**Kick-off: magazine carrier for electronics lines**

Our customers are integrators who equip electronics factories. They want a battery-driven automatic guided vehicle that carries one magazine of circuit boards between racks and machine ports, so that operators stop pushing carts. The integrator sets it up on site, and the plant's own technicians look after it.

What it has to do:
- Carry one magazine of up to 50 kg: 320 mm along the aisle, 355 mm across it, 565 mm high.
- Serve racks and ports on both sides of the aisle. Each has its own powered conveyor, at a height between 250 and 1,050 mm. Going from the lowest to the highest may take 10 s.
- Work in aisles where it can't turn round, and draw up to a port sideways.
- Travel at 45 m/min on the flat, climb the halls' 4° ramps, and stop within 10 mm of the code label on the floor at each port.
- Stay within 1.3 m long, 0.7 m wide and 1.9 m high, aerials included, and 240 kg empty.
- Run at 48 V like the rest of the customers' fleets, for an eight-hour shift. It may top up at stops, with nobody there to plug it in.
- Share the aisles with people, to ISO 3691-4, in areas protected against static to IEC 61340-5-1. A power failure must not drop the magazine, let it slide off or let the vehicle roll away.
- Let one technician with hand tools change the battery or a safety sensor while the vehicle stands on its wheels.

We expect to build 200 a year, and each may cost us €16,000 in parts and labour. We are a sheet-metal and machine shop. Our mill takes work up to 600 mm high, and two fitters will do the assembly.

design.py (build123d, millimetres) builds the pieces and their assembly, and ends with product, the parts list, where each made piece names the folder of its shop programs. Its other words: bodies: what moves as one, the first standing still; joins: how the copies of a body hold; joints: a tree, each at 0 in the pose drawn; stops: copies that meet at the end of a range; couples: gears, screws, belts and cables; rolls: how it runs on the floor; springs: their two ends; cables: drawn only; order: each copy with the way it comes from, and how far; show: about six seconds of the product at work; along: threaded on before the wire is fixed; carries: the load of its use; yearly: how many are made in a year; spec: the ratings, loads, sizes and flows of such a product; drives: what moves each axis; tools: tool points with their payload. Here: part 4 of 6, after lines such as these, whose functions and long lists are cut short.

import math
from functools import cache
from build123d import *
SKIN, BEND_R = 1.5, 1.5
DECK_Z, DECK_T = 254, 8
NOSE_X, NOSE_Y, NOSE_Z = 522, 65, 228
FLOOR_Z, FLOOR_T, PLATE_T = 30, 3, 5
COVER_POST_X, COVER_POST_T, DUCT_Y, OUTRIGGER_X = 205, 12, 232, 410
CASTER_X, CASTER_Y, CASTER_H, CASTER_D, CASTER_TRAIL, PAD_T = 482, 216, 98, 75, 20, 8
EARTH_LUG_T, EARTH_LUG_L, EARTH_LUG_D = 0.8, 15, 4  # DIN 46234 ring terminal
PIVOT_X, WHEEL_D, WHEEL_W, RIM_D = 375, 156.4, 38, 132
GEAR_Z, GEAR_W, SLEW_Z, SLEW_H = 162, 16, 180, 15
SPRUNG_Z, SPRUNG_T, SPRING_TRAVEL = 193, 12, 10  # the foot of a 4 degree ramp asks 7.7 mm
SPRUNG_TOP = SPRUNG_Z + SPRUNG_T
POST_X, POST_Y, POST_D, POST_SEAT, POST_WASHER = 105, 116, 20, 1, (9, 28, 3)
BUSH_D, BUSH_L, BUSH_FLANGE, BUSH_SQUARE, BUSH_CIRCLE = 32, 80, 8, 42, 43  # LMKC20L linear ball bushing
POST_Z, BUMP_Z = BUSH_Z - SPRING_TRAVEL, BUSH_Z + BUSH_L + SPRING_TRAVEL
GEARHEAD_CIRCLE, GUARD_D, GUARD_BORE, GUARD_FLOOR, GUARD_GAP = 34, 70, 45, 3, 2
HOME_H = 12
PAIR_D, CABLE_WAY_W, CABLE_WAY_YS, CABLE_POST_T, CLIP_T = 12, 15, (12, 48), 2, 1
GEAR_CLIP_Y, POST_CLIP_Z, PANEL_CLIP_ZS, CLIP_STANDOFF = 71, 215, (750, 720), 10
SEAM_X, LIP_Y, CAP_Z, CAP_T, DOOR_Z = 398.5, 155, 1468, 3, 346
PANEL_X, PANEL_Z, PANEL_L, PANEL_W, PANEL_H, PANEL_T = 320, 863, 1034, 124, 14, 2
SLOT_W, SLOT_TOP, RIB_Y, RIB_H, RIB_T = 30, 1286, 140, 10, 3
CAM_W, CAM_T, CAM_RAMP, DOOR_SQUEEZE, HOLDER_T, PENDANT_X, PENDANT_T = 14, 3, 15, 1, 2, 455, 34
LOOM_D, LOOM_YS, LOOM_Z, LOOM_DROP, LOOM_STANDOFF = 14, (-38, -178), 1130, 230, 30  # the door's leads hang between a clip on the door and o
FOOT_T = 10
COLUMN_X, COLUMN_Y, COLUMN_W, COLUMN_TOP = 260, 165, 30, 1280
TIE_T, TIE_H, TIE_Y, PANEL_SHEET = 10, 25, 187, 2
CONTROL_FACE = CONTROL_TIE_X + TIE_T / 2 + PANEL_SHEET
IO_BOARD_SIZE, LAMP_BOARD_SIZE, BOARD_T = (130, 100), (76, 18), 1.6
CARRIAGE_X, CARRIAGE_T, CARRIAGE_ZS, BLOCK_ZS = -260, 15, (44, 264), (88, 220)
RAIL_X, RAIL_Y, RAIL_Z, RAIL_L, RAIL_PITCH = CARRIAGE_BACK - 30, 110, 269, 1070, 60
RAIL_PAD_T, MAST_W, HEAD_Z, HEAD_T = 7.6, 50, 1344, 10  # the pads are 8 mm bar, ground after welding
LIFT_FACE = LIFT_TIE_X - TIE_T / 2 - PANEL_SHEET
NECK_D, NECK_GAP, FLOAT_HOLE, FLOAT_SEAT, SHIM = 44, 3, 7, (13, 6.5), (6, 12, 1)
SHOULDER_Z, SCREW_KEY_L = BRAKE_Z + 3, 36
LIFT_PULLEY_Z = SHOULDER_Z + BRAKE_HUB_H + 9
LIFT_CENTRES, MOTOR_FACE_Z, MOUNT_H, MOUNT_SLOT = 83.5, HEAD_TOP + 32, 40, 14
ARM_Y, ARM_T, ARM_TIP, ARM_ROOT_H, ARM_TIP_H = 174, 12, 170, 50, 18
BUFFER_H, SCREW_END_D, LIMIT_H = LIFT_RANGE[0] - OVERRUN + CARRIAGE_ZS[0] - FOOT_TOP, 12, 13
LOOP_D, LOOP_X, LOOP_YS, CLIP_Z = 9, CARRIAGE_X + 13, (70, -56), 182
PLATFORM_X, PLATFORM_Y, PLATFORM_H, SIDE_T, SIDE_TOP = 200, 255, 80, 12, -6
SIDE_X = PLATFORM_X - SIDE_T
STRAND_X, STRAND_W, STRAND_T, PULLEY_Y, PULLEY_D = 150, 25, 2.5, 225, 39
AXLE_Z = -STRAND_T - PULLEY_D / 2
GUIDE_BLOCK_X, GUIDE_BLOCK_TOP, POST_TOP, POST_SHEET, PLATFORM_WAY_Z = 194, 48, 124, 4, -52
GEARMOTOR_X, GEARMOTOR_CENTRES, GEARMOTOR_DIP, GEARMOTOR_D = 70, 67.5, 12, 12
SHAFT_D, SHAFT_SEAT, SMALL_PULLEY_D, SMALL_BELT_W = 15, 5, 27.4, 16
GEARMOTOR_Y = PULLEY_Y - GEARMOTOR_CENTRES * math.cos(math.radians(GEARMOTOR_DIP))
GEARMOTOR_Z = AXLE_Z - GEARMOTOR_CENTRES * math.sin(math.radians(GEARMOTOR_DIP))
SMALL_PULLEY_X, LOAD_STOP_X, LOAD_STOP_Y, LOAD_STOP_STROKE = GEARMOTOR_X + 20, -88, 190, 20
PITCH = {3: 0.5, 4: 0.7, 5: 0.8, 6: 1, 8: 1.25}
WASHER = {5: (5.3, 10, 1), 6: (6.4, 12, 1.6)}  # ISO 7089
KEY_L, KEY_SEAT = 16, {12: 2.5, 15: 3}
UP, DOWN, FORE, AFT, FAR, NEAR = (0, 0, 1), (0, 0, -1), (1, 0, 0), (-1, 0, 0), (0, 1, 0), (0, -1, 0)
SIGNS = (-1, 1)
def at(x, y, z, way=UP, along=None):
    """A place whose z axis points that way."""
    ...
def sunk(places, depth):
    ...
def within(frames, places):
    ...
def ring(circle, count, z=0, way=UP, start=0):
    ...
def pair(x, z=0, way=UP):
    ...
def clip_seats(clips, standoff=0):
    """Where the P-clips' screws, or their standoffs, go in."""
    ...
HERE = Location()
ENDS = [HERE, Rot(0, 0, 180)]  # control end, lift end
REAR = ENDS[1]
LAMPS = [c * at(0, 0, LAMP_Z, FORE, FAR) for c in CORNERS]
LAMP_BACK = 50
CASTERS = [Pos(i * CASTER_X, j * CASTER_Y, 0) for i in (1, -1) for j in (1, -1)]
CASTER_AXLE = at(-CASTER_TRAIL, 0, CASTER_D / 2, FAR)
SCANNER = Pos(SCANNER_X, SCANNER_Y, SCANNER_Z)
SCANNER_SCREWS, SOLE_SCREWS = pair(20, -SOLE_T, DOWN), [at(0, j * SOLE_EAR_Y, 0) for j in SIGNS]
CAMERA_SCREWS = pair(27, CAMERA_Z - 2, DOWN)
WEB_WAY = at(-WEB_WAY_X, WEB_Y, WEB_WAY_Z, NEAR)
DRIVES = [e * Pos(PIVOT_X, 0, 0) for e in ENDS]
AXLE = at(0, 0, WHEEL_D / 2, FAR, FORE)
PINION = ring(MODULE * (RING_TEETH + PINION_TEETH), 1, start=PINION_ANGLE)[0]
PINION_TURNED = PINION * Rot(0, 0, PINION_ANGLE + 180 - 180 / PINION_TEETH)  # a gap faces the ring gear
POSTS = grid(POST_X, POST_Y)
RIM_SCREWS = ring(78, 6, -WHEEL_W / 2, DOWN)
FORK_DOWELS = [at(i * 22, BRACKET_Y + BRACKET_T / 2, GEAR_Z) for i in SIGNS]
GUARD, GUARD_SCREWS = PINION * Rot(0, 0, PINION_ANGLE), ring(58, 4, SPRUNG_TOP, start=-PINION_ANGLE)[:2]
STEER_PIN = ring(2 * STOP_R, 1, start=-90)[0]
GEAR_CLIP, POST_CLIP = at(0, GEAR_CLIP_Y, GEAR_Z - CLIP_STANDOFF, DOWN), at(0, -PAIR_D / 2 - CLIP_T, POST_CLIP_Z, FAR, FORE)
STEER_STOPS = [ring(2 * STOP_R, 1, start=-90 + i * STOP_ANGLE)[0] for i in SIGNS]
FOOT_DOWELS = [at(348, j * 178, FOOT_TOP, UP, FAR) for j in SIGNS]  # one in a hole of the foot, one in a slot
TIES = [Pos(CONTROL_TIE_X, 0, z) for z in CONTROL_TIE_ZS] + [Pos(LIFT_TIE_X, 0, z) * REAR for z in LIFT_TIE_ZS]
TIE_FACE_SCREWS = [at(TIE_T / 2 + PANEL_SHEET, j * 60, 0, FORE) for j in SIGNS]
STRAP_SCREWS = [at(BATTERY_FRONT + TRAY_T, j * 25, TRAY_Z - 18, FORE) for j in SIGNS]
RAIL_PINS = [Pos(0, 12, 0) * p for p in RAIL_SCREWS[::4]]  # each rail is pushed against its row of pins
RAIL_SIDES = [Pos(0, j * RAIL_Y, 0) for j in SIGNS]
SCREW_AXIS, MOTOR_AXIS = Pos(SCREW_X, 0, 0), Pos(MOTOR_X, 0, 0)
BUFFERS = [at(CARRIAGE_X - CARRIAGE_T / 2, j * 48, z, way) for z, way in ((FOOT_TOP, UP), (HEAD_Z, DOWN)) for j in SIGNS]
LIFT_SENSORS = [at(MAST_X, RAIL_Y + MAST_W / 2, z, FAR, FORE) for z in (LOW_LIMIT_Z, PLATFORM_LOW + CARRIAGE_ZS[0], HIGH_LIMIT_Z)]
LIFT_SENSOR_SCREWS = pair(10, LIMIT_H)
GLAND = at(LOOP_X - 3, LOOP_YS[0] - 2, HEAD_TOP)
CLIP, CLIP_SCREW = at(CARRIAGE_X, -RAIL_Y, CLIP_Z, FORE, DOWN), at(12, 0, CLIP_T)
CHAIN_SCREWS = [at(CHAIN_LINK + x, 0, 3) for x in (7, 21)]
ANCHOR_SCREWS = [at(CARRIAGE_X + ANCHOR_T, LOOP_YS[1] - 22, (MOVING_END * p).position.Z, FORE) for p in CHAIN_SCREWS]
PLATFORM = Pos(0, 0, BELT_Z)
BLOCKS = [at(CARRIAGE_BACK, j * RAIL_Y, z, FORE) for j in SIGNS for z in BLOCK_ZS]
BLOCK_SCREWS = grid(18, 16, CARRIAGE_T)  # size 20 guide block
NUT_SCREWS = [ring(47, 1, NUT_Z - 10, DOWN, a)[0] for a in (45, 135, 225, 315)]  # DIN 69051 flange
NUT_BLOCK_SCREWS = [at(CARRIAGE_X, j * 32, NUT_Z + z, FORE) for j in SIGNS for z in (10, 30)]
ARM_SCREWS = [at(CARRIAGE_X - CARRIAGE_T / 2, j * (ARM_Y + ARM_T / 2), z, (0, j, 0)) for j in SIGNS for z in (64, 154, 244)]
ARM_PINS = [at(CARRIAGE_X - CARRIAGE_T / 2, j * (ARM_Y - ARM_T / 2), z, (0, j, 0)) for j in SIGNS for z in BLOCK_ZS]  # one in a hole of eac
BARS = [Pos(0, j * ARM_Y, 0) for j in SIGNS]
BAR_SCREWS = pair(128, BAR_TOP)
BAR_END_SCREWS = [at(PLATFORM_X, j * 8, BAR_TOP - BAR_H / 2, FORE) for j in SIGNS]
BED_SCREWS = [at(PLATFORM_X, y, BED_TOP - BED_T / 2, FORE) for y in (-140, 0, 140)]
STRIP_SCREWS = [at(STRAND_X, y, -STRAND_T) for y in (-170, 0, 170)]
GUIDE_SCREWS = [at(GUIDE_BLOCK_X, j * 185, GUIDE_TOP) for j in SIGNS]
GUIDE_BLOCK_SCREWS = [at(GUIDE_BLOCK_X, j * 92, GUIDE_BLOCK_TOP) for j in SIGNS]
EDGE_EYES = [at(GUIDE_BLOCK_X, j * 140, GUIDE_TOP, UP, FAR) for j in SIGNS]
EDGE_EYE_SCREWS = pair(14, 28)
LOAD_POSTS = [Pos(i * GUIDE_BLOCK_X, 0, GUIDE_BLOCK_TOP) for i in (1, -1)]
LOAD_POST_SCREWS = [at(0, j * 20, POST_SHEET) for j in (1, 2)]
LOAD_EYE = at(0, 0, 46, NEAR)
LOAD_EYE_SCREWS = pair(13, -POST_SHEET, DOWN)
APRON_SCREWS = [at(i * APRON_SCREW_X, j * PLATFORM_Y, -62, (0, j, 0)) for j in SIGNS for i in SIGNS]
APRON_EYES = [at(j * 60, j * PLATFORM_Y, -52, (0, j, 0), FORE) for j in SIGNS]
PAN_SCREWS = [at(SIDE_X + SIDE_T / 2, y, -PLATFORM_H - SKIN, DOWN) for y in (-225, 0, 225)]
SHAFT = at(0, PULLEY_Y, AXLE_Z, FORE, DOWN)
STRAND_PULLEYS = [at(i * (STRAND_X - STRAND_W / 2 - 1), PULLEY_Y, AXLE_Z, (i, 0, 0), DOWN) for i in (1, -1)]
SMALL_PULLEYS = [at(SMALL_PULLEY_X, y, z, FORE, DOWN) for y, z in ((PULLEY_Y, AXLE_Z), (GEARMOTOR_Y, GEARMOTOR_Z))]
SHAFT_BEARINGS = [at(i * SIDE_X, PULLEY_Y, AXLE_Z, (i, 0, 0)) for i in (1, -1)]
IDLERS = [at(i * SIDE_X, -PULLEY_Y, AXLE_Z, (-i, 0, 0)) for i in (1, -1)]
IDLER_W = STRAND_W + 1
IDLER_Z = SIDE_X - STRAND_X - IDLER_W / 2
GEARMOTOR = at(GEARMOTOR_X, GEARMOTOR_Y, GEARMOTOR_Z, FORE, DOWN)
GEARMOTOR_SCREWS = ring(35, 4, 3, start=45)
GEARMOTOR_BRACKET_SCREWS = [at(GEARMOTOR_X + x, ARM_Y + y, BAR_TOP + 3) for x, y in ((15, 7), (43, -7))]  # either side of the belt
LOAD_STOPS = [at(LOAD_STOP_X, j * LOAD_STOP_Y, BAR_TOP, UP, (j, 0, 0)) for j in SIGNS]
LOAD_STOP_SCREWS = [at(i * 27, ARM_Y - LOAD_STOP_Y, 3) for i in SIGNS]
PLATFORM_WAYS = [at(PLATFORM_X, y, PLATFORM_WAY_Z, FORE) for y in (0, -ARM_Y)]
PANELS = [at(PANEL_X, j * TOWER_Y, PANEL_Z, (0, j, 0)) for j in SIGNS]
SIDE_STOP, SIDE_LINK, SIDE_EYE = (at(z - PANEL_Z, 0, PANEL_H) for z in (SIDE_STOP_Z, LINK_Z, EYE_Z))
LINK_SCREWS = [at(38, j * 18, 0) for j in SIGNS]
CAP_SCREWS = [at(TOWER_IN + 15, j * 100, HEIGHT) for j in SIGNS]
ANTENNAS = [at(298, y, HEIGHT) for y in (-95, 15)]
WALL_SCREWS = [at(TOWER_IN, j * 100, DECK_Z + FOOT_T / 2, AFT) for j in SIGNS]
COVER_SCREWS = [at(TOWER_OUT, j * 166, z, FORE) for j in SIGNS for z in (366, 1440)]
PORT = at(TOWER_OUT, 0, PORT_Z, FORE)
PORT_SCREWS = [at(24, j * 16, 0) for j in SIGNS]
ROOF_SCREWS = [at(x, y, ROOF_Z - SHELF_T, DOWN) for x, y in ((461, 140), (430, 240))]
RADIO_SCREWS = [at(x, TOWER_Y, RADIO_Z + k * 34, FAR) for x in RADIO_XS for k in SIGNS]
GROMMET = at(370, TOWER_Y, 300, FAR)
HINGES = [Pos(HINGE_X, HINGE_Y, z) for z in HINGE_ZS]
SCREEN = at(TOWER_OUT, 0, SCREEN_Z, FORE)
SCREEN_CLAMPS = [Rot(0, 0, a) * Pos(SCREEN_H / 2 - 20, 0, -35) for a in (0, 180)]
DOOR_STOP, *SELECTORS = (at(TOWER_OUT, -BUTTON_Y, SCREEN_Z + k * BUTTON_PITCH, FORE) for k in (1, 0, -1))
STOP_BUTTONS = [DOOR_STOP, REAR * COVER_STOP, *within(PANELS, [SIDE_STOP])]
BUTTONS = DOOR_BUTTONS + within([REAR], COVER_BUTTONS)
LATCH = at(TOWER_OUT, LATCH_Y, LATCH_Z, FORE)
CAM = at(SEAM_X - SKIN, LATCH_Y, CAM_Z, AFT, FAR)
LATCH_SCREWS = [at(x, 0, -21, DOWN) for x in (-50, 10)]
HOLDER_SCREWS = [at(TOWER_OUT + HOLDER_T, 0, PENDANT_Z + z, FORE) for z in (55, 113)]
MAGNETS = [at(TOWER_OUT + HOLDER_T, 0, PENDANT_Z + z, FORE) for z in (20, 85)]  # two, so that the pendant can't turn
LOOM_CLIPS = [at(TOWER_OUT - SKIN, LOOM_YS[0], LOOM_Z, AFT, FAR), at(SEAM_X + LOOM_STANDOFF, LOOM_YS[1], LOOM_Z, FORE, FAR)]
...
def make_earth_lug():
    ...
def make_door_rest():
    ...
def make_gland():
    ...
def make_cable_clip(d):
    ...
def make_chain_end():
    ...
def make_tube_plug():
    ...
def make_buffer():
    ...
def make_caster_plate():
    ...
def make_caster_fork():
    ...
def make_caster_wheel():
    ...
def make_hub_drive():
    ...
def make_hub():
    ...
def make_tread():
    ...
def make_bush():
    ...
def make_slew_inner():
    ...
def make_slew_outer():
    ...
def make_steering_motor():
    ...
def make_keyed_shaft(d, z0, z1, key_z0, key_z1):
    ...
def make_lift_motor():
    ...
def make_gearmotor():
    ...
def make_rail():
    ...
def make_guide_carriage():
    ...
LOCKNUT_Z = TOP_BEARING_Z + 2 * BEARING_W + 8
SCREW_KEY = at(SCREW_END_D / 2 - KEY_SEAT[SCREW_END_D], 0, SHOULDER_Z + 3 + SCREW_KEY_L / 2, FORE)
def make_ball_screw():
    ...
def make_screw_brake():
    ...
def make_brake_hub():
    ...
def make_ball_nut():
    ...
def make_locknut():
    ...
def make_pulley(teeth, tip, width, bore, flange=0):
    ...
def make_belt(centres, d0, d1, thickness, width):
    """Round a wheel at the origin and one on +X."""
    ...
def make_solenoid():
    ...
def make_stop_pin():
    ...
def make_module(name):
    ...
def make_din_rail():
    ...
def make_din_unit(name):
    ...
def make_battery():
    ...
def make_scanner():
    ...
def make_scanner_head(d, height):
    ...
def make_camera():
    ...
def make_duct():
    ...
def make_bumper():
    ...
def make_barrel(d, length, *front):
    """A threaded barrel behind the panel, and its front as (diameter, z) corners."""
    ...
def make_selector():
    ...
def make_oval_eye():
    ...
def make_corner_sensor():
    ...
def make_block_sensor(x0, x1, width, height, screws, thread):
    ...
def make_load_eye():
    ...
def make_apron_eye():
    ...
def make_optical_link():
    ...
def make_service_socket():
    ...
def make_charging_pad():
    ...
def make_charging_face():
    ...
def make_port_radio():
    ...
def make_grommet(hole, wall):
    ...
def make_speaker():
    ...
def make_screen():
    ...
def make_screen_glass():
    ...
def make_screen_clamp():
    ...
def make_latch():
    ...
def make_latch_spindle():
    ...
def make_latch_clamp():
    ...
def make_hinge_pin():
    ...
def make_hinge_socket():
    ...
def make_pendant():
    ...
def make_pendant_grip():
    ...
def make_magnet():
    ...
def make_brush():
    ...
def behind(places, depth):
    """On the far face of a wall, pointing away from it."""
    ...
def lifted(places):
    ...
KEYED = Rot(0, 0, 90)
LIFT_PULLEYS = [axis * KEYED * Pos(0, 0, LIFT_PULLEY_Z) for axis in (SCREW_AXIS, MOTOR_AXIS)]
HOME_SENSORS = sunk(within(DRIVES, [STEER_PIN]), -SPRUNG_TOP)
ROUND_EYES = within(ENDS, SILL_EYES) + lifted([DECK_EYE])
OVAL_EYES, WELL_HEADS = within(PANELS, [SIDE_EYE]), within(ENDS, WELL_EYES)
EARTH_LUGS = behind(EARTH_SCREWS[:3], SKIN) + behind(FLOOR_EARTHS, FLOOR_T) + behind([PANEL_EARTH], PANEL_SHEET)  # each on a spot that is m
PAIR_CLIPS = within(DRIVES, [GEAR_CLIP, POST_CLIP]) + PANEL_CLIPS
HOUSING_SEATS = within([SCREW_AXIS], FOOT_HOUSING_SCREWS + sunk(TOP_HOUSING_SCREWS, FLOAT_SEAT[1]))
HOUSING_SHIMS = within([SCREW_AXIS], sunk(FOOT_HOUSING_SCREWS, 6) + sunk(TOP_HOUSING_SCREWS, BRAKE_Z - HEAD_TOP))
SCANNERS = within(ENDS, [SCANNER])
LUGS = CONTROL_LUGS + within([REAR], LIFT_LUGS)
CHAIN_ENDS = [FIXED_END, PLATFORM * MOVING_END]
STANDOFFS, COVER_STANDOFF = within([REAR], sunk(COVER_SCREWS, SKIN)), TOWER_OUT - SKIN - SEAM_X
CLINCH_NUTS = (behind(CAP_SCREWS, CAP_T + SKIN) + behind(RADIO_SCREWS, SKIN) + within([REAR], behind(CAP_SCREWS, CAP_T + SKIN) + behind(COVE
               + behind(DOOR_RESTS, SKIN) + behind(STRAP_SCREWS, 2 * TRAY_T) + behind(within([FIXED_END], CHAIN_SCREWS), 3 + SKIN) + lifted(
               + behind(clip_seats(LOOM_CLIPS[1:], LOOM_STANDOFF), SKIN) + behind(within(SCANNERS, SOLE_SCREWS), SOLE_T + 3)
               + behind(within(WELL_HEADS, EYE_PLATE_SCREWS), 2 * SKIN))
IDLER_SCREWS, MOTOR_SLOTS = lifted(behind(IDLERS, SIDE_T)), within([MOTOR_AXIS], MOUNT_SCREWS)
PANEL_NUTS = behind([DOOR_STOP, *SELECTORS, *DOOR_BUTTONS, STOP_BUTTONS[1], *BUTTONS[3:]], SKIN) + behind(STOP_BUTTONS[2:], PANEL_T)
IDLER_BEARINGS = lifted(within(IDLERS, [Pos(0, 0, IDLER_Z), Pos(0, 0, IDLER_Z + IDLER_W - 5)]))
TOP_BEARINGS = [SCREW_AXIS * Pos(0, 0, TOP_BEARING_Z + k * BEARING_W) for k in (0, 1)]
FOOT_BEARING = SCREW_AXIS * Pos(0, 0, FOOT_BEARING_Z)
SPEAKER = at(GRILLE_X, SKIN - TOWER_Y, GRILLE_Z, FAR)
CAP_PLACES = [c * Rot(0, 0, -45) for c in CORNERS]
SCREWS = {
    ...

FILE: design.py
    "Lift sensor screw": ("ISO4762 M3x16", within(LIFT_SENSORS, LIFT_SENSOR_SCREWS)),
    "Clip screw": ("ISO4762 M4x10", lifted([CLIP * CLIP_SCREW])),
    "Chain screw": ("ISO10642 M4x8", within(CHAIN_ENDS, CHAIN_SCREWS)),
    "Anchor screw": ("ISO4762 M4x12", lifted(ANCHOR_SCREWS)),
    "Block screw": ("ISO4762 M5x20", lifted(within(BLOCKS, BLOCK_SCREWS))),
    "Nut screw": ("ISO4762 M6x20", lifted(within([SCREW_AXIS], NUT_SCREWS))),

    "Nut block screw": ("ISO4762 M6x25", lifted(NUT_BLOCK_SCREWS)),
    "Arm screw": ("ISO4762 M8x30", lifted(ARM_SCREWS)),
    "Bar screw": ("ISO4762 M6x25", lifted(within(BARS, BAR_SCREWS))),
    "Bar end screw": ("ISO4762 M5x16", lifted(within(ENDS, within(BARS, sunk(BAR_END_SCREWS, 5))))),
    "Bed screw": ("ISO4762 M4x16", lifted(within(ENDS, sunk(BED_SCREWS, 4)))),
    "Strip screw": ("ISO10642 M4x12", lifted(within(ENDS, sunk(STRIP_SCREWS, 0.5)))),
    "Idler screw": ("ISO4762 M6x20", sunk(IDLER_SCREWS, -WASHER[6][2])),
    "Conveyor set screw": ("ISO4026 M4x6", lifted([p * set_screw(bore, -4.5) for p, bore in zip(STRAND_PULLEYS + SMALL_PULLEYS, [SHAFT_D] * 3 + [GEARMOTOR_D])])),
    "Gearmotor screw": ("ISO4762 M4x10", lifted(within([GEARMOTOR], GEARMOTOR_SCREWS))),
    "Bracket screw": ("ISO4762 M5x12", lifted(sunk(GEARMOTOR_BRACKET_SCREWS, -WASHER[5][2]))),
    "Platform fitting screw": ("ISO4762 M4x10", lifted(within(LOAD_STOPS, LOAD_STOP_SCREWS)) + EARS["Junction box"]),
    "Guide screw": ("ISO4762 M5x25", lifted(within(ENDS, sunk(GUIDE_SCREWS, 6)))),
    "Guide block screw": ("ISO4762 M5x50", lifted(within(ENDS, sunk(GUIDE_BLOCK_SCREWS, 12)))),
    "Edge eye screw": ("ISO4762 M3x35", lifted(within(ENDS, within(EDGE_EYES, EDGE_EYE_SCREWS)))),
    "Sensor post screw": ("ISO4762 M4x12", lifted(within(LOAD_POSTS, LOAD_POST_SCREWS))),
    "Load eye screw": ("ISO4762 M3x10", lifted(within(LOAD_POSTS, within([LOAD_EYE], LOAD_EYE_SCREWS)))),
    "Apron screw": ("ISO7380 M4x8", lifted(APRON_SCREWS)),
    "Pan screw": ("ISO7380 M4x10", lifted(within(ENDS, PAN_SCREWS))),
    "Panel screw": ("ISO4762 M5x10", within(TIES, TIE_FACE_SCREWS)),
    "Control module screw": ("ISO4762 M4x6", sunk(ears_on(CONTROL_FACE), -2)),
    "Lift module screw": ("ISO4762 M4x6", sunk(ears_on(LIFT_FACE), -2)),
    "DIN rail screw": ("ISO4762 M4x6", within([DIN_RAIL], DIN_SCREWS)),
    "Board screw": ("ISO4762 M3x6", within(IO_BOARDS, IO_SCREWS)),
    "Strap screw": ("ISO4762 M4x8", STRAP_SCREWS),
    "Shell screw": ("ISO7380 M5x10", sunk(LUGS, -SKIN)),
    "Wall screw": ("ISO7380 M4x8", within([REAR], WALL_SCREWS)),
    "Roof screw": ("TAPPING 2.9x13", within(ENDS, ROOF_SCREWS)),
    "Socket screw": ("ISO7380 M4x8", within([PORT], PORT_SCREWS)),
    "Pad screw": ("ISO7380 M4x8", behind(within([REAR * PORT], PORT_SCREWS), SKIN)),
    "Link screw": ("ISO7380 M4x8", within(PANELS, within([SIDE_LINK], LINK_SCREWS))),
    "Radio screw": ("ISO4762 M4x10", sunk(RADIO_SCREWS, -6)),
    "Cap screw": ("ISO7380 M4x8", within(ENDS, CAP_SCREWS)),
    "Rear cover screw": ("ISO7380 M4x8", within([REAR], COVER_SCREWS)),
    "Screen screw": ("ISO4762 M4x10", behind(within([SCREEN], SCREEN_CLAMPS), 3)),
    "Latch screw": ("ISO4762 M4x10", within([LATCH], LATCH_SCREWS)),
    "Cam screw": ("ISO4762 M5x10", sunk([CAM], -4.2)),
    "Holder screw": ("ISO7380 M4x6", HOLDER_SCREWS),
}


def screws(name):
    size, places = SCREWS[name]
    return copies(make_screw(size), places)


def copies(piece, places):
    return [place * piece for place in places]


def modules(name):
    return copies(make_module(name), MODULES[name][1])


def din_units(name):
    return copies(make_din_unit(name), [DIN_RAIL * Pos(x, 0, 0) for x in DIN_UNITS[name][1]])


if __name__ == "__main__":
    assembly = Compound(children=[
        HERE * make_floor_plate(),  # Floor plate-1
        *copies(make_web(), ENDS),  # Web
        *copies(make_bulkhead(), ENDS),  # Bulkhead
        *copies(make_deck_plate(), ENDS),  # Deck plate
        *copies(make_end_beam(), ENDS),  # End beam
        *copies(make_caster_pad(), [c * Pos(0, 0, CASTER_H + PAD_T / 2) * turn for c, turn in zip(CASTERS, (HERE, Rot(180, 0, 0), Rot(0, 180, 0), REAR))]),  # Caster pad
        *copies(make_cover_post(), within(ENDS, pair(COVER_POST_X))),  # Cover post
        *copies(make_clinch_nut(), behind(FLOOR_SCREWS, 2 + FLOOR_T)),  # Floor nut
        *copies(make_caster_plate(), CASTERS),  # Caster plate
        *copies(make_caster_fork(), CASTERS),  # Caster fork
        *copies(make_caster_wheel(), within(CASTERS, [CASTER_AXLE])),  # Caster wheel
        *copies(make_scanner_bracket(), ENDS),  # Scanner bracket
        *copies(make_scanner_sole(), SCANNERS),  # Scanner sole
        *copies(make_scanner(), SCANNERS),  # Scanner
        SCANNER * make_scanner_head(68, 58),  # Front scanner hood-1
        REAR * SCANNER * make_scanner_head(52, 24),  # Rear scanner hood-1
        HERE * make_camera_bracket(),  # Camera bracket-1
        HERE * make_camera(),  # Code camera-1
        *copies(make_duct(), ENDS),  # Cable duct
        *copies(make_side_cover(), ENDS),  # Side cover
        *copies(make_top_cover(), ENDS),  # Top cover
        *copies(make_well_liner(), ENDS),  # Well liner
        *copies(make_eye_plate(), WELL_HEADS),  # Eye plate
        *copies(make_end_cover(), ENDS),  # End cover
        *copies(make_nose(), ENDS),  # Nose
        *copies(make_nose_cheek(), within(ENDS, [Pos(0, j * (NOSE_Y - SKIN / 2), 0) for j in SIGNS])),  # Nose cheek
        *copies(make_sensor_cap(), CAP_PLACES[:2]),  # Sensor cap
        *copies(make_corner_cap(), CAP_PLACES[2:]),  # Corner cap
        *copies(make_corner_sensor(), within(CAP_PLACES[:2], [CAP_WINDOW])),  # Corner sensor
        *copies(make_lamp_housing(), LAMPS),  # Lamp housing
        *copies(make_lamp_lens(), LAMPS),  # Lamp lens
        *copies(make_lamp_board(), sunk(LAMPS, BOARD_T - LAMP_BACK)),  # Lamp board
        *copies(make_bumper(), ENDS),  # Bumper
        *copies(make_barrel(12, 30, (17, 0), (17, 1.5, 0.5)), ROUND_EYES),  # Round eye
        *copies(make_nut(12, 18, 6), behind(ROUND_EYES, SKIN) + behind(OVAL_EYES, PANEL_T) + behind(WELL_HEADS, SKIN)),  # Eye nut
        *copies(make_barrel(12, 30, (15, 0), (15, 1, 0.5)), WELL_HEADS),  # Well eye
        *copies(make_earth_lug(), EARTH_LUGS),  # Earth lug
        *copies(make_nut(4, 7, 3.2), sunk(EARTH_LUGS, -EARTH_LUG_T)),  # Earth nut
        *copies(make_post(), sunk(within(DRIVES, POSTS), -POST_Z)),  # Post
        *copies(make_ring(*POST_WASHER), sunk(within(DRIVES, POSTS), POST_WASHER[2] - POST_Z)),  # Post washer
        *copies(make_ring(POST_D - 0.5, BUSH_D - 2, DECK_Z - DECK_T - BUMP_Z, BUMP_Z), within(DRIVES, POSTS)),  # Bump ring
        *copies(make_spring(), sunk(within(DRIVES, POSTS), -SPRUNG_TOP)),  # Spring
        *copies(make_bush(), within(DRIVES, POSTS)),  # Bush
        *copies(make_sprung_plate(), DRIVES),  # Sprung plate
        *copies(make_slew_outer(), DRIVES),  # Slew outer ring
        *copies(make_slew_inner(), DRIVES),  # Slew inner ring
        *copies(make_ring_gear(), DRIVES),  # Ring gear
        *copies(make_cable_post(), DRIVES),  # Cable post
        *copies(make_standoff(CLIP_STANDOFF), clip_seats(within(DRIVES, [GEAR_CLIP]) + PANEL_CLIPS)),  # Clip standoff
        *copies(make_cable_clip(PAIR_D), PAIR_CLIPS),  # Pair clip
        *copies(make_pinion(), within(DRIVES, [PINION_TURNED])),  # Pinion
        *copies(make_pinion_guard(), within(DRIVES, [GUARD])),  # Pinion guard
        *copies(make_steering_motor(), within(DRIVES, [PINION])),  # Steering motor
        *copies(make_keyed_shaft(10, GEAR_Z + 3, SPRUNG_TOP + 25, GEAR_Z + 5, GEAR_Z + 25), within(DRIVES, [PINION_TURNED])),  # Steering shaft
        *copies(make_dowel(8, 20), sunk(within(DRIVES, [STEER_PIN]), -GEAR_Z - 8)),  # Steering pin
        *copies(make_dowel(8, 20), sunk(within(DRIVES, STEER_STOPS), 10 - SPRUNG_Z)),  # Steering stop
        *copies(make_barrel(8, SPRUNG_T + 2, (8, HOME_H)), HOME_SENSORS),  # Home sensor
        *copies(make_nut(8, 13, 4), HOME_SENSORS),  # Sensor nut
        *copies(make_wheel_bracket(), DRIVES),  # Wheel bracket
        *copies(make_dowel(6, 16), sunk(within(DRIVES, FORK_DOWELS), 8)),  # Fork dowel
        *copies(make_hub_drive(), within(DRIVES, [AXLE])),  # Hub drive
        *copies(make_hub(), within(DRIVES, [AXLE])),  # Hub
        *copies(make_wheel_rim(), within(DRIVES, [AXLE])),  # Wheel rim
        *copies(make_tread(), within(DRIVES, [AXLE])),  # Tread
        HERE * make_mast_foot(),  # Mast foot-1
        *copies(make_mast_upright(), RAIL_SIDES),  # Mast upright
        *copies(make_rail_pad(), RAIL_SIDES),  # Rail pad
        HERE * make_head_plate(),  # Head plate-1
        *copies(make_tie_bar(), TIES),  # Tie bar
        *copies(make_control_lug(), LUGS[:4]),  # Control lug
        *copies(make_lift_lug(), LUGS[4:]),  # Lift lug
        HERE * make_chain_guide(),  # Chain guide-1
        *copies(make_dowel(8, 16), sunk(within(ENDS, FOOT_DOWELS), FOOT_T + DECK_T)),  # Foot dowel
        *copies(make_dowel(4, 10), sunk(within(RAIL_SIDES, RAIL_PINS), RAIL_PAD_T)),  # Rail pin
        *copies(make_rail(), [p * Pos(RAIL_X, 0, 0) for p in RAIL_SIDES]),  # Rail
        *copies(make_guide_carriage(), lifted(BLOCKS)),  # Rail block
        *copies(make_buffer(), BUFFERS),  # Buffer
        *copies(make_block_sensor(-16, 60, 18, LIMIT_H, LIFT_SENSOR_SCREWS, 3), LIFT_SENSORS),  # Lift sensor
        GLAND * make_gland(),  # Gland-1
        HERE * make_belt_guard(),  # Belt guard-1
        PLATFORM * CLIP * make_cable_clip(LOOP_D),  # Cable clip-1
        PLATFORM * make_chain_anchor(),  # Chain anchor-1
        *copies(make_chain_end(), CHAIN_ENDS),  # Chain end
        *copies(make_ring(*SHIM), HOUSING_SHIMS),  # Housing shim
        *copies(make_ring(*WASHER[5]), HOUSING_SEATS),  # Housing washer
        SCREW_AXIS * make_foot_housing(),  # Foot housing-1
        FOOT_BEARING * make_inner_ring("6202"),  # Foot bearing inner-1
        FOOT_BEARING * make_outer_ring("6202"),  # Foot bearing outer-1
        SCREW_AXIS * KEYED * make_ball_screw(),  # Ball screw-1
        PLATFORM * SCREW_AXIS * make_ball_nut(),  # Ball nut-1
        SCREW_AXIS * make_top_housing(),  # Top housing-1
        *copies(make_inner_ring("7202"), TOP_BEARINGS),  # Top bearing inner
        *copies(make_outer_ring("7202"), TOP_BEARINGS),  # Top bearing outer
        SCREW_AXIS * make_bearing_cap(),  # Bearing cap-1
        SCREW_AXIS * Pos(0, 0, LOCKNUT_Z - 8) * make_spacer(),  # Spacer-1
        SCREW_AXIS * Pos(0, 0, LOCKNUT_Z) * make_locknut(),  # Locknut-1
        SCREW_AXIS * make_screw_brake(),  # Screw brake-1
        SCREW_AXIS * KEYED * make_brake_hub(),  # Brake hub-1
        LIFT_PULLEYS[0] * make_pulley(40, 62.5, 16, SCREW_END_D),  # Screw pulley-1
        LIFT_PULLEYS[1] * make_pulley(20, 30.7, 16, 14, 36),  # Motor pulley-1
        MOTOR_AXIS * Pos(0, 0, LIFT_PULLEY_Z + 0.5) * make_belt(LIFT_CENTRES, 30.7, 62.5, 2, 15),  # Lift belt-1
        MOTOR_AXIS * make_motor_mount(),  # Motor mount-1
        MOTOR_AXIS * make_lift_motor(),  # Lift motor-1
        MOTOR_AXIS * KEYED * make_keyed_shaft(14, MOTOR_FACE_Z - 40, LIFT_PULLEY_Z + 16, LIFT_PULLEY_Z - 6, LIFT_PULLEY_Z + 14),  # Lift rotor-1
        PLATFORM * make_carriage_plate(),  # Carriage plate-1
        PLATFORM * make_nut_block(),  # Nut block-1
        *copies(make_arm(), lifted(BARS)),  # Arm
        *copies(make_dowel(6, 20), lifted(sunk(ARM_PINS, 10))),  # Arm dowel
        PLATFORM * make_front_side_plate(),  # Front side plate-1
        PLATFORM * make_rear_side_plate(),  # Rear side plate-1
        *copies(make_cross_bar(), lifted(BARS)),  # Cross bar
        *copies(make_belt_bed(), lifted(ENDS)),  # Belt bed
        *copies(make_wear_strip(), lifted(ENDS)),  # Wear strip
        PLATFORM * SHAFT * make_drive_shaft(),  # Drive shaft-1
        *copies(make_shaft_sleeve(), lifted(sunk(SHAFT_BEARINGS, SIDE_X - SLEEVE_X))),  # Shaft sleeve
        *copies(make_key(SHAFT_D, KEY_L), lifted(within([SHAFT], KEYS))),  # Key
        SCREW_AXIS * KEYED * SCREW_KEY * make_key(SCREW_END_D, SCREW_KEY_L),  # Screw key-1
        *copies(make_inner_ring("6802"), lifted(SHAFT_BEARINGS)),  # Shaft bearing inner
        *copies(make_outer_ring("6802"), lifted(SHAFT_BEARINGS)),  # Shaft bearing outer
        *copies(make_pulley(25, PULLEY_D, STRAND_W + 2, SHAFT_D), lifted(STRAND_PULLEYS)),  # Strand pulley
        PLATFORM * SMALL_PULLEYS[0] * make_pulley(18, SMALL_PULLEY_D, SMALL_BELT_W + 1, SHAFT_D, 31),  # Shaft pulley-1
        PLATFORM * SMALL_PULLEYS[1] * make_pulley(18, SMALL_PULLEY_D, SMALL_BELT_W + 1, GEARMOTOR_D, 31),  # Gearmotor pulley-1
        *copies(make_belt(2 * PULLEY_Y, PULLEY_D, PULLEY_D, STRAND_T, STRAND_W), lifted([at(i * STRAND_X - STRAND_W / 2, -PULLEY_Y, AXLE_Z, FORE, FAR) for i in (1, -1)])),  # Strand
        PLATFORM * at(SMALL_PULLEY_X + 0.5, GEARMOTOR_Y, GEARMOTOR_Z, FORE, FAR) * Rot(0, 0, GEARMOTOR_DIP) * make_belt(GEARMOTOR_CENTRES, SMALL_PULLEY_D, SMALL_PULLEY_D, 1.5, SMALL_BELT_W),  # Conveyor drive belt-1
        *copies(make_idler_pin(), lifted(IDLERS)),  # Idler pin
        *copies(make_idler(), lifted(sunk(IDLERS, -IDLER_Z))),  # Idler
        *copies(make_inner_ring("6800"), IDLER_BEARINGS),  # Idler bearing inner
        *copies(make_outer_ring("6800"), IDLER_BEARINGS),  # Idler bearing outer
        *copies(make_e_clip(), lifted(sunk(IDLERS, -IDLER_Z - IDLER_W - 0.1))),  # Idler clip
        PLATFORM * make_gearmotor_bracket(),  # Gearmotor bracket-1
        *copies(make_ring(*WASHER[5]), lifted(GEARMOTOR_BRACKET_SCREWS)),  # Bracket washer
        *copies(make_ring(*WASHER[6]), IDLER_SCREWS + MOTOR_SLOTS),  # Slot washer
        PLATFORM * GEARMOTOR * make_gearmotor(),  # Gearmotor-1
        PLATFORM * GEARMOTOR * make_keyed_shaft(GEARMOTOR_D, -25, 34, 14, 32),  # Gearmotor shaft-1
        *copies(make_solenoid(), lifted(LOAD_STOPS)),  # Stop solenoid
        *copies(make_stop_pin(), lifted(LOAD_STOPS)),  # Stop pin
        PLATFORM * make_platform_cover(),  # Platform cover-1
        PLATFORM * make_belly_pan(),  # Belly pan-1
        *copies(make_apron_eye(), lifted(APRON_EYES)),  # Apron eye
        *copies(make_guide(), lifted(ENDS)),  # Guide
        *copies(make_guide_block(), lifted(ENDS)),  # Guide block
        *copies(make_block_sensor(-21, 21, 26, 28, EDGE_EYE_SCREWS, 3), lifted(within(ENDS, EDGE_EYES))),  # Edge eye
        *copies(make_sensor_post(), lifted(LOAD_POSTS)),  # Sensor post
        *copies(make_load_eye(), lifted(within(LOAD_POSTS, [LOAD_EYE]))),  # Load eye
        HERE * make_control_foot(),  # Control foot-1
        *copies(make_column(), [Pos(0, j * COLUMN_Y, 0) for j in SIGNS]),  # Column
        *copies(make_tube_plug(), [Pos(COLUMN_X, j * COLUMN_Y, COLUMN_TOP) for j in SIGNS]),  # Tube plug
        HERE * make_battery_tray(),  # Battery tray-1
        HERE * make_battery(),  # Battery-1
        HERE * make_battery_strap(),  # Battery strap-1
        HERE * make_control_panel(),  # Control panel-1
        HERE * make_lift_panel(),  # Lift panel-1
        *copies(make_clinch_nut(), behind(CONTROL_FIXINGS + LIFT_FIXINGS, PANEL_SHEET)),  # Module nut
        *modules("Servo driver"),  # Servo driver
        *modules("Conveyor driver"),  # Conveyor driver
        *modules("Terminal block"),  # Terminal block
        *modules("Safety relay"),  # Safety relay
        *modules("Safety terminal"),  # Safety terminal
        *modules("Converter"),  # Converter
        *modules("Network switch"),  # Network switch
        *modules("Wi-Fi client"),  # Wi-Fi client
        *modules("Pendant receiver"),  # Pendant receiver
        *modules("Computer"),  # Computer
        *modules("Gyro"),  # Gyro
        *modules("Junction box"),  # Junction box
        DIN_RAIL * make_din_rail(),  # DIN rail-1
        *din_units("Breaker"),  # Breaker
        *din_units("Contactor"),  # Contactor
        *din_units("Charge fuse"),  # Charge fuse
        *din_units("Precharge relay"),  # Precharge relay
        *copies(make_io_board(), IO_BOARDS),  # IO board
        *copies(make_ring(3, 4.2, 8), within(IO_BOARDS, sunk(IO_SCREWS, BOARD_T + 8))),  # Board standoff
        HERE * make_control_shell(),  # Control shell-1
        REAR * make_lift_shell(),  # Lift shell-1
        *copies(make_wall_rib(), [Pos(0, j * RIB_Y, 0) for j in SIGNS]),  # Wall rib
        *copies(make_plinth(), ENDS),  # Plinth
        *copies(make_scanner_roof(), ENDS),  # Scanner roof
        *copies(make_scanner_shelf(), ENDS),  # Scanner shelf
        *copies(make_clinch_nut(), CLINCH_NUTS),  # Clinch nut
        *copies(make_brush(), [Pos(0, j * ARM_Y + k * SLOT_W / 2, 0) for j in SIGNS for k in SIGNS]),  # Brush strip
        *copies(make_control_side_panel(), PANELS),  # Control side panel
        *copies(make_button_backing(), STOP_BUTTONS[2:]),  # Button backing
        *copies(make_lift_side_panel(), within([REAR], PANELS)),  # Lift side panel
        HERE * make_control_cap(),  # Control cap-1
        REAR * make_lift_cap(),  # Lift cap-1
        *copies(make_barrel(8, 12, (12, 0), (11, 26), (6, 32), (5, 140, 1)), ANTENNAS),  # Antenna
        *copies(make_nut(8, 13, 4), behind(ANTENNAS, CAP_T)),  # Antenna nut
        REAR * make_rear_cover(),  # Rear cover-1
        *copies(make_standoff(COVER_STANDOFF), STANDOFFS),  # Cover standoff
        REAR * PORT * make_charging_pad(),  # Charging pad-1
        REAR * PORT * make_charging_face(),  # Charging face-1
        PORT * make_service_socket(),  # Service socket-1
        SPEAKER * make_speaker(),  # Speaker-1
        HERE * make_port_radio(),  # Port radio-1
        GROMMET * make_grommet(20, SKIN),  # Grommet-1
        *copies(make_grommet(20, PLATE_T), within(ENDS, [WEB_WAY])),  # Web grommet
        *copies(make_grommet(16, SIDE_T), lifted(within(ENDS, PLATFORM_WAYS[:1]) + [Pos(-2 * PLATFORM_X, 0, 0) * PLATFORM_WAYS[1] * Rot(180, 0, 0)])),  # Platform grommet
        *copies(make_optical_link(), within(PANELS, [SIDE_LINK])),  # Optical link
        *copies(make_oval_eye(), OVAL_EYES),  # Oval eye
        *copies(make_barrel(22, 42, (34, 0), (34, 6), (46, 8), (46, 14), (40, 18), (24, 20)), STOP_BUTTONS),  # Stop button

        *copies(make_selector(), SELECTORS),  # Selector
        *copies(make_barrel(22, 25, (26, 0), (25, 2), (19, 2), (19, 3, 0.5)), BUTTONS),  # Push button
        *copies(make_nut(22, 26, 5), PANEL_NUTS),  # Panel nut
        HERE * make_door(),  # Door-1
        *copies(make_door_rest(), DOOR_RESTS),  # Door rest
        *copies(make_cable_clip(LOOM_D), LOOM_CLIPS),  # Loom clip
        *copies(make_weld_stud(), clip_seats(LOOM_CLIPS[:1])),  # Loom stud
        LOOM_CLIPS[0] * CLIP_SCREW * make_nut(4, 7, 3.2),  # Loom nut-1
        *copies(make_standoff(LOOM_STANDOFF), clip_seats(LOOM_CLIPS[1:])),  # Loom standoff
        *copies(make_hinge_pin(), HINGES),  # Hinge pin
        *copies(make_hinge_socket(), HINGES),  # Hinge socket
        SCREEN * make_screen(),  # Screen-1
        SCREEN * make_screen_glass(),  # Screen glass-1
        *copies(make_screen_clamp(), within([SCREEN], SCREEN_CLAMPS)),  # Screen clamp
        LATCH * make_latch(),  # Latch-1
        CAM * make_latch_spindle(),  # Latch spindle-1
        LATCH * make_latch_clamp(),  # Latch clamp-1
        CAM * make_latch_cam(),  # Latch cam-1
        CAM * Pos(0, 0, CAM_T) * make_ring(5.3, 15, 1.2),  # Cam washer-1
        HERE * make_pendant_holder(),  # Pendant holder-1
        HERE * make_pendant(),  # Pendant-1
        HERE * make_pendant_grip(),  # Pendant grip-1
        *copies(make_magnet(), MAGNETS),  # Pendant magnet
        *screws("Caster screw"),  # Caster screw
        *screws("Post screw"),  # Post screw
        *screws("Post end screw"),  # Post end screw
        *screws("Bush screw"),  # Bush screw
        *screws("Scanner screw"),  # Scanner screw
        *screws("Sole screw"),  # Sole screw
        *screws("Scanner bracket screw"),  # Scanner bracket screw
        *screws("Camera screw"),  # Camera screw
        *screws("Floor screw"),  # Floor screw
        *screws("Hood screw"),  # Hood screw
        *screws("Eye plate screw"),  # Eye plate screw
        *screws("Cover post screw"),  # Cover post screw
        *screws("Earth screw"),  # Earth screw
        *screws("End cover screw"),  # End cover screw
        *screws("Lamp screw"),  # Lamp screw
        *screws("Hub screw"),  # Hub screw
        *screws("Rim screw"),  # Rim screw
        *screws("Fork screw"),  # Fork screw
        *screws("Slew inner screw"),  # Slew inner screw
        *screws("Slew outer screw"),  # Slew outer screw
        *screws("Cable post screw"),  # Cable post screw
        *screws("Pair clip screw"),  # Pair clip screw
        *screws("Loom clip screw"),  # Loom clip screw
        *screws("Guard screw"),  # Guard screw
        *screws("Steering motor screw"),  # Steering motor screw
        *screws("Pinion set screw"),  # Pinion set screw
        *screws("Foot bolt"),  # Foot bolt
        *screws("Rail screw"),  # Rail screw
        *screws("Foot housing screw"),  # Foot housing screw
        *screws("Top housing screw"),  # Top housing screw
        *screws("Brake screw"),  # Brake screw
        *screws("Lift motor screw"),  # Lift motor screw
        *screws("Mount screw"),  # Mount screw
        *screws("Belt guard screw"),  # Belt guard screw
        *screws("Lift set screw"),  # Lift set screw
        *screws("Lift sensor screw"),  # Lift sensor screw
        *screws("Clip screw"),  # Clip screw
        *screws("Chain screw"),  # Chain screw
        *screws("Anchor screw"),  # Anchor screw
        *screws("Block screw"),  # Block screw
        *screws("Nut screw"),  # Nut screw
        *screws("Nut block screw"),  # Nut block screw
        *screws("Arm screw"),  # Arm screw
        *screws("Bar screw"),  # Bar screw
        *screws("Bar end screw"),  # Bar end screw
        *screws("Bed screw"),  # Bed screw
        *screws("Strip screw"),  # Strip screw
        *screws("Idler screw"),  # Idler screw
        *screws("Conveyor set screw"),  # Conveyor set screw
        *screws("Gearmotor screw"),  # Gearmotor screw
        *screws("Bracket screw"),  # Bracket screw
        *screws("Platform fitting screw"),  # Platform fitting screw
        *screws("Guide screw"),  # Guide screw
        *screws("Guide block screw"),  # Guide block screw
        *screws("Edge eye screw"),  # Edge eye screw
        *screws("Sensor post screw"),  # Sensor post screw
        *screws("Load eye screw"),  # Load eye screw
        *screws("Apron screw"),  # Apron screw
        *screws("Pan screw"),  # Pan screw
        *screws("Panel screw"),  # Panel screw
        *screws("Control module screw"),  # Control module screw
        *screws("Lift module screw"),  # Lift module screw
        *screws("DIN rail screw"),  # DIN rail screw
        *screws("Board screw"),  # Board screw
        *screws("Strap screw"),  # Strap screw
        *screws("Shell screw"),  # Shell screw
        *screws("Wall screw"),  # Wall screw
        *screws("Roof screw"),  # Roof screw
        *screws("Socket screw"),  # Socket screw
        *screws("Pad screw"),  # Pad screw
        *screws("Link screw"),  # Link screw
        *screws("Radio screw"),  # Radio screw
        *screws("Cap screw"),  # Cap screw
        *screws("Rear cover screw"),  # Rear cover screw
        *screws("Screen screw"),  # Screen screw
        *screws("Latch screw"),  # Latch screw
        *screws("Cam screw"),  # Cam screw
        *screws("Holder screw"),  # Holder screw
    ])


# ---- The product
WHITE, GREY, BLACK, CREAM = "#dde3e3 paint", "#8d9598 paint", "black plastic", "#e6e2c0 plastic"
STEEL, SHEET, ALUMINIUM, ACETAL = "mild steel S235", "steel DC01", "aluminium 6061-T6", "acetal (POM)"

MADE = {
    (STEEL, GREY): ["Floor plate", "Web", "Deck plate", "End beam", "Caster pad", "Mast foot", "Mast upright", "Rail pad", "Head plate", "Tie bar", "Control lug", "Lift lug", "Control foot", "Column", "Sensor post"],
    (STEEL, WHITE): ["Bulkhead", "Scanner shelf", "Wall rib"],
    (STEEL, "zinc steel"): ["Wheel bracket"],
    ("structural steel S355", "zinc steel"): ["Latch cam"],
    ("structural steel S355", "#b4bcbe paint"): ["Arm"],
    (SHEET, WHITE): ["Side cover", "Top cover", "Well liner", "Eye plate", "Nose", "Nose cheek", "Corner cap", "Sensor cap", "Control shell", "Lift shell", "Plinth", "Door", "Rear cover", "Platform cover", "Pendant holder"],
    (SHEET, GREY): ["Battery tray", "Camera bracket", "Chain guide"],
    (SHEET, "zinc steel"): ["Scanner bracket", "Scanner sole", "Cable post", "Gearmotor bracket", "Battery strap", "Chain anchor"],
    ("steel C45", "blackened steel"): ["Ring gear", "Pinion", "Top housing", "Bearing cap", "Foot housing", "Spacer", "Idler pin", "Shaft sleeve"],
    ("steel C45", "steel"): ["Drive shaft"],
    ("hardened shaft steel", "steel"): ["Post"],
    ("spring steel", "blackened steel"): ["Spring"],
    (ALUMINIUM, "aluminium"): ["Sprung plate", "Wheel rim", "Motor mount", "Carriage plate", "Nut block", "Front side plate", "Rear side plate", "Cross bar", "Belt bed", "Idler", "Button backing", "Cover post"],
    ("aluminium 5052-H32", "aluminium"): ["Belly pan", "Belt guard", "Control panel", "Lift panel"],
    ("aluminium 5052-H32", WHITE): ["End cover"],
    ("acetal (POM), dissipative", CREAM): ["Guide", "Guide block", "Wear strip"],
    (ACETAL, BLACK): ["Pinion guard"],
    ("ABS", "#dde3e3 plastic"): ["Control cap", "Lift cap", "Control side panel", "Lift side panel", "Scanner roof"],
    ("ABS", "#c3cbcb plastic"): ["Lamp housing"],
    ("PC", "clear"): ["Lamp lens"],
    ("FR4", "green plastic"): ["Lamp board", "IO board"],
}


def threads(places, d, depth, male=False, pitch=None):
    return [{"male": male, "d": d, "pitch": pitch or PITCH[d], "from": list(p.position), "to": list((p * Pos(0, 0, -depth)).position)} for p in places]


def bought(name, finish, grams, tapped_holes=None, material=None):
    return {"bought": name, "finish": finish, "grams": grams, **({"threads": tapped_holes} if tapped_holes else {}), **({"material": material} if material else {})}


def barrel_thread(d, length, pitch=1):
    return threads([HERE], d, length, True, pitch)


def pulley(name, grams, bore):
    return bought(name, "aluminium", grams, threads([set_screw(bore, -4.5)], 4, 6), "aluminium")


def standoff(length):
    return bought(f"hexagon standoff M4 x {length:g}, male and female", "zinc steel", round(0.3 * length), threads([HERE], 4, min(10, length - 3)) + threads([Pos(0, 0, -length)], 4, 6, True))


CASTER = "swivel caster 75 mm, polyurethane, 120 kg"
HUB_DRIVE = "AGV hub drive: servo 48 V 400 W with 24 V 0.5 N m brake and encoder, planetary gearbox 25:1, torsion-rated robot leads"
STEER_DRIVE = "servo gearmotor 48 V 100 W, absolute encoder, planetary gearbox 20:1"
LIFT_DRIVE = "servo motor 48 V 400 W 1.27 N m with 24 V 1.5 N m brake and absolute encoder"
BELT_DRIVE = "brushless DC motor 48 V 60 W, Hall feedback, with planetary gearbox 30:1"
SLEW, ANGULAR = "crossed-roller bearing CRBD 05515 B, sealed", "angular-contact bearing 7202 B-2RS"
BALL_SCREW, BRAKE = "ball screw 2010 with flanged nut, ends machined", "spring-applied brake 24 V 18 W 5 N m with keyed hub and speed sensor"
SOLENOID = "pull-and-hold solenoid stop 48 V, 100 W to pull, 6 W to hold, 20 mm, spring-raised, with a switch at each end"
LASER, TOUCH = "safety laser scanner 24 V 5 W, 270 degrees", "touch screen 24 V 8 W with button inputs"
PAD, LATCH_UNIT, REMOTE = "wireless charging receiver 48 V 20 A with CAN and a 24 V enable input", "flush swing-handle latch, quarter turn", "radio pendant with its own cells"

BOUGHT = {
    "Caster plate": bought(CASTER, "zinc steel", 200), "Caster fork": bought(CASTER, "zinc steel", 180), "Caster wheel": bought(CASTER, "#3a3d40 plastic", 170),
    "Hub drive": bought(HUB_DRIVE, "black paint", 3300), "Hub": bought(HUB_DRIVE, "blackened steel", 1100, threads(sunk(RIM_SCREWS, WHEEL_W / 2 + 2), 5, 13)),
    "Tread": bought("polyurethane tread 156 x 38, 85 Shore A", "#2b2d2f plastic", 250, material="TPU"),
    "Slew inner ring": bought(SLEW, "steel", 350), "Slew outer ring": bought(SLEW, "steel", 650),
    "Steering motor": bought(STEER_DRIVE, "black paint", 940, threads(ring(GEARHEAD_CIRCLE, 4, SPRUNG_TOP, DOWN, 45), 4, 11)), "Steering shaft": bought(STEER_DRIVE, "steel", 42),
    "Lift motor": bought(LIFT_DRIVE, "black paint", 1750), "Lift rotor": bought(LIFT_DRIVE, "steel", 92),
    "Gearmotor": bought(BELT_DRIVE, "black paint", 750, threads(sunk(GEARMOTOR_SCREWS, 3), 4, 10)), "Gearmotor shaft": bought(BELT_DRIVE, "steel", 70),
    "Stop solenoid": bought(SOLENOID, "zinc steel", 550), "Stop pin": bought(SOLENOID, "steel", 35),
    "Rail": bought("profile rail HGR20 x 1070", "steel", 2360), "Rail block": bought("ball guide block HGH20CA with wipers", "steel", 300, threads(sunk(BLOCK_SCREWS, CARRIAGE_T), 5, 6)),
    "Ball screw": bought(BALL_SCREW, "steel", 2500, threads([Pos(0, 0, SHOULDER_Z)], 15, 9, True, 1)), "Ball nut": bought(BALL_SCREW, "steel", 380),
    "Screw brake": bought(BRAKE, "black paint", 620), "Brake hub": bought(BRAKE, "steel", 45),
    "Bush": bought("linear ball bushing LMKC20LUU, centre flange, sealed", "steel", 260), "Bump ring": bought("polyurethane buffer ring 19.5 x 30 x 7", "#b98a2e plastic", 3, material="TPU"),
    "Chain end": bought("end bracket of an energy chain 16.5 x 15, with tie-wrap tongue", BLACK, 4, material="PA6-GF30"),
    "Top bearing inner": bought(ANGULAR, "steel", 15), "Top bearing outer": bought(ANGULAR, "steel", 30),
    "Locknut": bought("locknut KM2 M15x1, self-locking", "blackened steel", 10, threads([Pos(0, 0, 5)], 15, 5, pitch=1)),
    "Screw pulley": pulley("timing pulley HTD 5M 40 teeth, no flanges, keyed", 135, SCREW_END_D), "Motor pulley": pulley("timing pulley HTD 5M 20 teeth, two flanges, keyed", 35, 14),
    "Strand pulley": pulley("timing pulley T5 25 teeth, keyed", 80, SHAFT_D), "Shaft pulley": pulley("timing pulley AT5 18 teeth, bore 15, keyed", 28, SHAFT_D),
    "Gearmotor pulley": pulley("timing pulley AT5 18 teeth, bore 12, keyed", 30, GEARMOTOR_D),
    "Lift belt": bought("toothed belt HTD 320-5M-15", "black rubber", 20, material="rubber"), "Strand": bought("toothed belt T5-1025-25, antistatic, nylon-faced teeth", "#23302e rubber", 65, material="rubber"),
    "Conveyor drive belt": bought("toothed belt AT5-225-16", "black rubber", 12, material="rubber"),
    "Buffer": bought("polyurethane rubber buffer 20 x 15, 90 Shore A, with M6 stud", "black rubber", 10, barrel_thread(6, 8)),
    "Door rest": bought("rubber-tipped door stop, M4 stud", "black rubber", 12, barrel_thread(4, 6, PITCH[4])), "Cable clip": bought("P-clip for 9 mm cable", "zinc steel", 5),
    "Tube plug": bought("ribbed tube plug 30 x 30", BLACK, 6, material="LDPE"),
    "Key": bought("parallel key DIN 6885 A 5x5x16", "steel", 3, material="steel"), "Screw key": bought("parallel key DIN 6885 A 4x4x36", "steel", 4, material="steel"),
    "Post washer": bought("washer DIN 440 M8", "zinc steel", 13, material="steel"), "Cam washer": bought("washer ISO 7093 M5", "zinc steel", 2, material="steel"),
    "Cover standoff": standoff(COVER_STANDOFF), "Loom standoff": standoff(LOOM_STANDOFF), "Clip standoff": standoff(CLIP_STANDOFF),
    "Pair clip": bought("cushioned P-clip, 12 mm", "zinc steel", 6), "Loom clip": bought("cushioned P-clip, 14 mm", "zinc steel", 7),
    "Loom stud": bought("weld stud ISO 13918 PT M4x8, unplated", "steel", 1, threads([Pos(0, 0, 8)], 4, 8, True), STEEL),
    "Earth lug": bought("ring terminal DIN 46234 4-2.5, tinned", "zinc steel", 1, material="copper"),
    "Housing shim": bought("shim rings DIN 988 6 x 12, a pack of 0.5 to 1.5", "steel", 0.7, material="steel"),
    "Panel nut": bought("panel nut M22x1", "zinc steel", 6, threads([Pos(0, 0, 5)], 22, 5, pitch=1)),
    "Battery": bought("LiFePO4 battery 48 V 30 Ah with BMS on CAN, thermistor, 60 A fuse, handle and plug with signal pins", "#22262b paint", 14000),
    "Servo driver": bought("CAN servo driver 48 V 15 A, 35 A peak, with STO, limit inputs, encoder output and two brake outputs", "black paint", 400), "Conveyor driver": bought("CAN brushless driver 48 V 4 A with two-channel STO", "black paint", 180),
    "Terminal block": bought("fused distribution block 48 V 80 A with 24 V and CAN terminals", "grey plastic", 160), "Converter": bought("DC converter 48 V to 24 V 240 W with remote on/off", "aluminium", 550),
    "Network switch": bought("Ethernet switch 24 V 4 W, 8 ports, passive PoE", "#2d4668 paint", 260), "Wi-Fi client": bought("Wi-Fi client 24 V 5 W", "#2d4668 paint", 250),
    "Computer": bought("navigation and motion computer 24 V 30 W, with CAN, PoE, serial and loudspeaker ports", "#4b5055 paint", 1200), "Gyro": bought("inertial sensor 24 V 1 W", "#b3261e paint", 60),
    "Junction box": bought("CAN I/O box 24 V 4 A, twelve M8 sockets, two 48 V solenoid outputs and a motor feed-through", BLACK, 220), "DIN rail": bought("DIN rail 35 x 7.5 x 210", "zinc steel", 70, material="steel"),
    "Breaker": bought("DC circuit breaker and isolator 2-pole 40 A with DIN clip", "white plastic", 240), "Contactor": bought("DC contactor 48 V 63 A, 24 V coil, with mirror contact and DIN clip", "grey plastic", 380),
    "Safety relay": bought("configurable safety controller 24 V 6 W, 20 two-channel inputs with keyed plugs, 8 outputs, speed monitor and timed stop", "yellow plastic", 380),
    "Safety terminal": bought("two-tier signal terminal block 24 V 2 A with keyed sensor plugs and a keyed 40-pin plug", "yellow plastic", 110),
    "Charge fuse": bought("DC fuse holder with 25 A fuse, through terminal and DIN clip", "white plastic", 70),
    "Precharge relay": bought("precharge relay 48 V with 22 ohm resistor, 24 V coil and DIN clip", "grey plastic", 90),
    "Pendant receiver": bought("radio receiver of the pendant 24 V 2 W, with CAN and a two-channel enable output", "#9a9c9c plastic", 90),
    "Well eye": bought("safety light barrier head M12 24 V", "#dde3e3 plastic", 20, barrel_thread(12, 30)),
    "Scanner": bought(LASER, BLACK, 330, threads(sunk(SCANNER_SCREWS, 3), 4, 10)), "Front scanner hood": bought(LASER, "#b5122a plastic", 70), "Rear scanner hood": bought(LASER, BLACK, 40),
    "Code camera": bought("floor code camera 24 V 6 W with lamp", BLACK, 260, threads(sunk(CAMERA_SCREWS, 2), 4, 10)), "Cable duct": bought("cable duct 50 x 40", "grey plastic", 130, material="PVC"),
    "Bumper": bought("safety edge 24 V, self-adhesive, 20 x 30", "black rubber", 570, material="rubber EPDM"), "Brush strip": bought("brush strip, self-adhesive", BLACK, 40),
    "Round eye": bought("photocell M12 24 V", BLACK, 20, barrel_thread(12, 30)), "Oval eye": bought("distance sensor M12 24 V", BLACK, 20, barrel_thread(12, 30)),
    "Corner sensor": bought("time-of-flight sensor 24 V", BLACK, 10), "Apron eye": bought("snap-in photocell 24 V", BLACK, 8),
    "Home sensor": bought("inductive sensor M8x1 24 V, 2 mm", "steel", 12, threads([Pos(0, 0, HOME_H)], 8, HOME_H + SPRUNG_T + 2, True, 1)), "Lift sensor": bought("inductive limit sensor 24 V, 5 mm on any metal", "#d9661f plastic", 35),
    "Edge eye": bought("through-beam photocell 24 V", "#3d3d38 plastic", 30), "Load eye": bought("code reader 24 V 2 W", BLACK, 30, threads(sunk(LOAD_EYE_SCREWS, POST_SHEET), 3, 8)),
    "Optical link": bought("optical data link 24 V 2 W", "#5b666b plastic", 90, threads(sunk(LINK_SCREWS, PANEL_T), 4, 9)),
    "Service socket": bought("panel socket RJ45", BLACK, 25, threads(sunk(PORT_SCREWS, SKIN), 4, 9)), "Port radio": bought("RFID port reader 24 V 5 W", "#dde3e3 plastic", 450),
    "Charging pad": bought(PAD, "#16283f plastic", 1100, threads([p * Rot(180, 0, 0) for p in PORT_SCREWS], 4, 9)), "Charging face": bought(PAD, "#aab4c8 plastic", 80),
    "Speaker": bought("loudspeaker 8 ohm 5 W with adhesive gasket", BLACK, 90), "Grommet": bought("grommet 20 mm", "black rubber", 2, material="rubber"),
    "Web grommet": bought("grommet 20 mm for 5 mm plate", "black rubber", 3, material="rubber"), "Platform grommet": bought("grommet 16 mm for 12 mm plate", "black rubber", 2, material="rubber"),
    "Antenna": bought("Wi-Fi antenna, bulkhead M8", BLACK, 20, barrel_thread(8, 12, 1.25)),
    "Stop button": bought("emergency stop button 22 mm, 2 NC, 24 V 3 A", "#8e2233 plastic", 55, barrel_thread(22, 42)), "Selector": bought("selector switch 22 mm 24 V 3 A", BLACK, 35, barrel_thread(22, 40)),
    "Push button": bought("push button 22 mm 24 V 3 A", "stainless steel", 30, barrel_thread(22, 25)),
    "Screen": bought(TOUCH, "#3c4a52 plastic", 620, threads([p * Rot(180, 0, 0) for p in SCREEN_CLAMPS], 4, 9)), "Screen glass": bought(TOUCH, "#4a7fa3 plastic", 60), "Screen clamp": bought("panel clamp", "zinc steel", 40),
    "Latch": bought(LATCH_UNIT, "chrome", 190, threads(sunk(LATCH_SCREWS, 3), 4, 10)), "Latch spindle": bought(LATCH_UNIT, "zinc steel", 40, threads([Pos(0, 0, 2.8)], 5, 11)), "Latch clamp": bought("latch clamp", "zinc steel", 60),
    "Hinge pin": bought("weld-on lift-off hinge 13 x 114, pin half", WHITE, 85, material=STEEL), "Hinge socket": bought("weld-on lift-off hinge 13 x 114, socket half", WHITE, 60, material=STEEL),
    "Pendant": bought(REMOTE, "#9a9c9c plastic", 60), "Pendant grip": bought(REMOTE, "#d5491f plastic", 140),
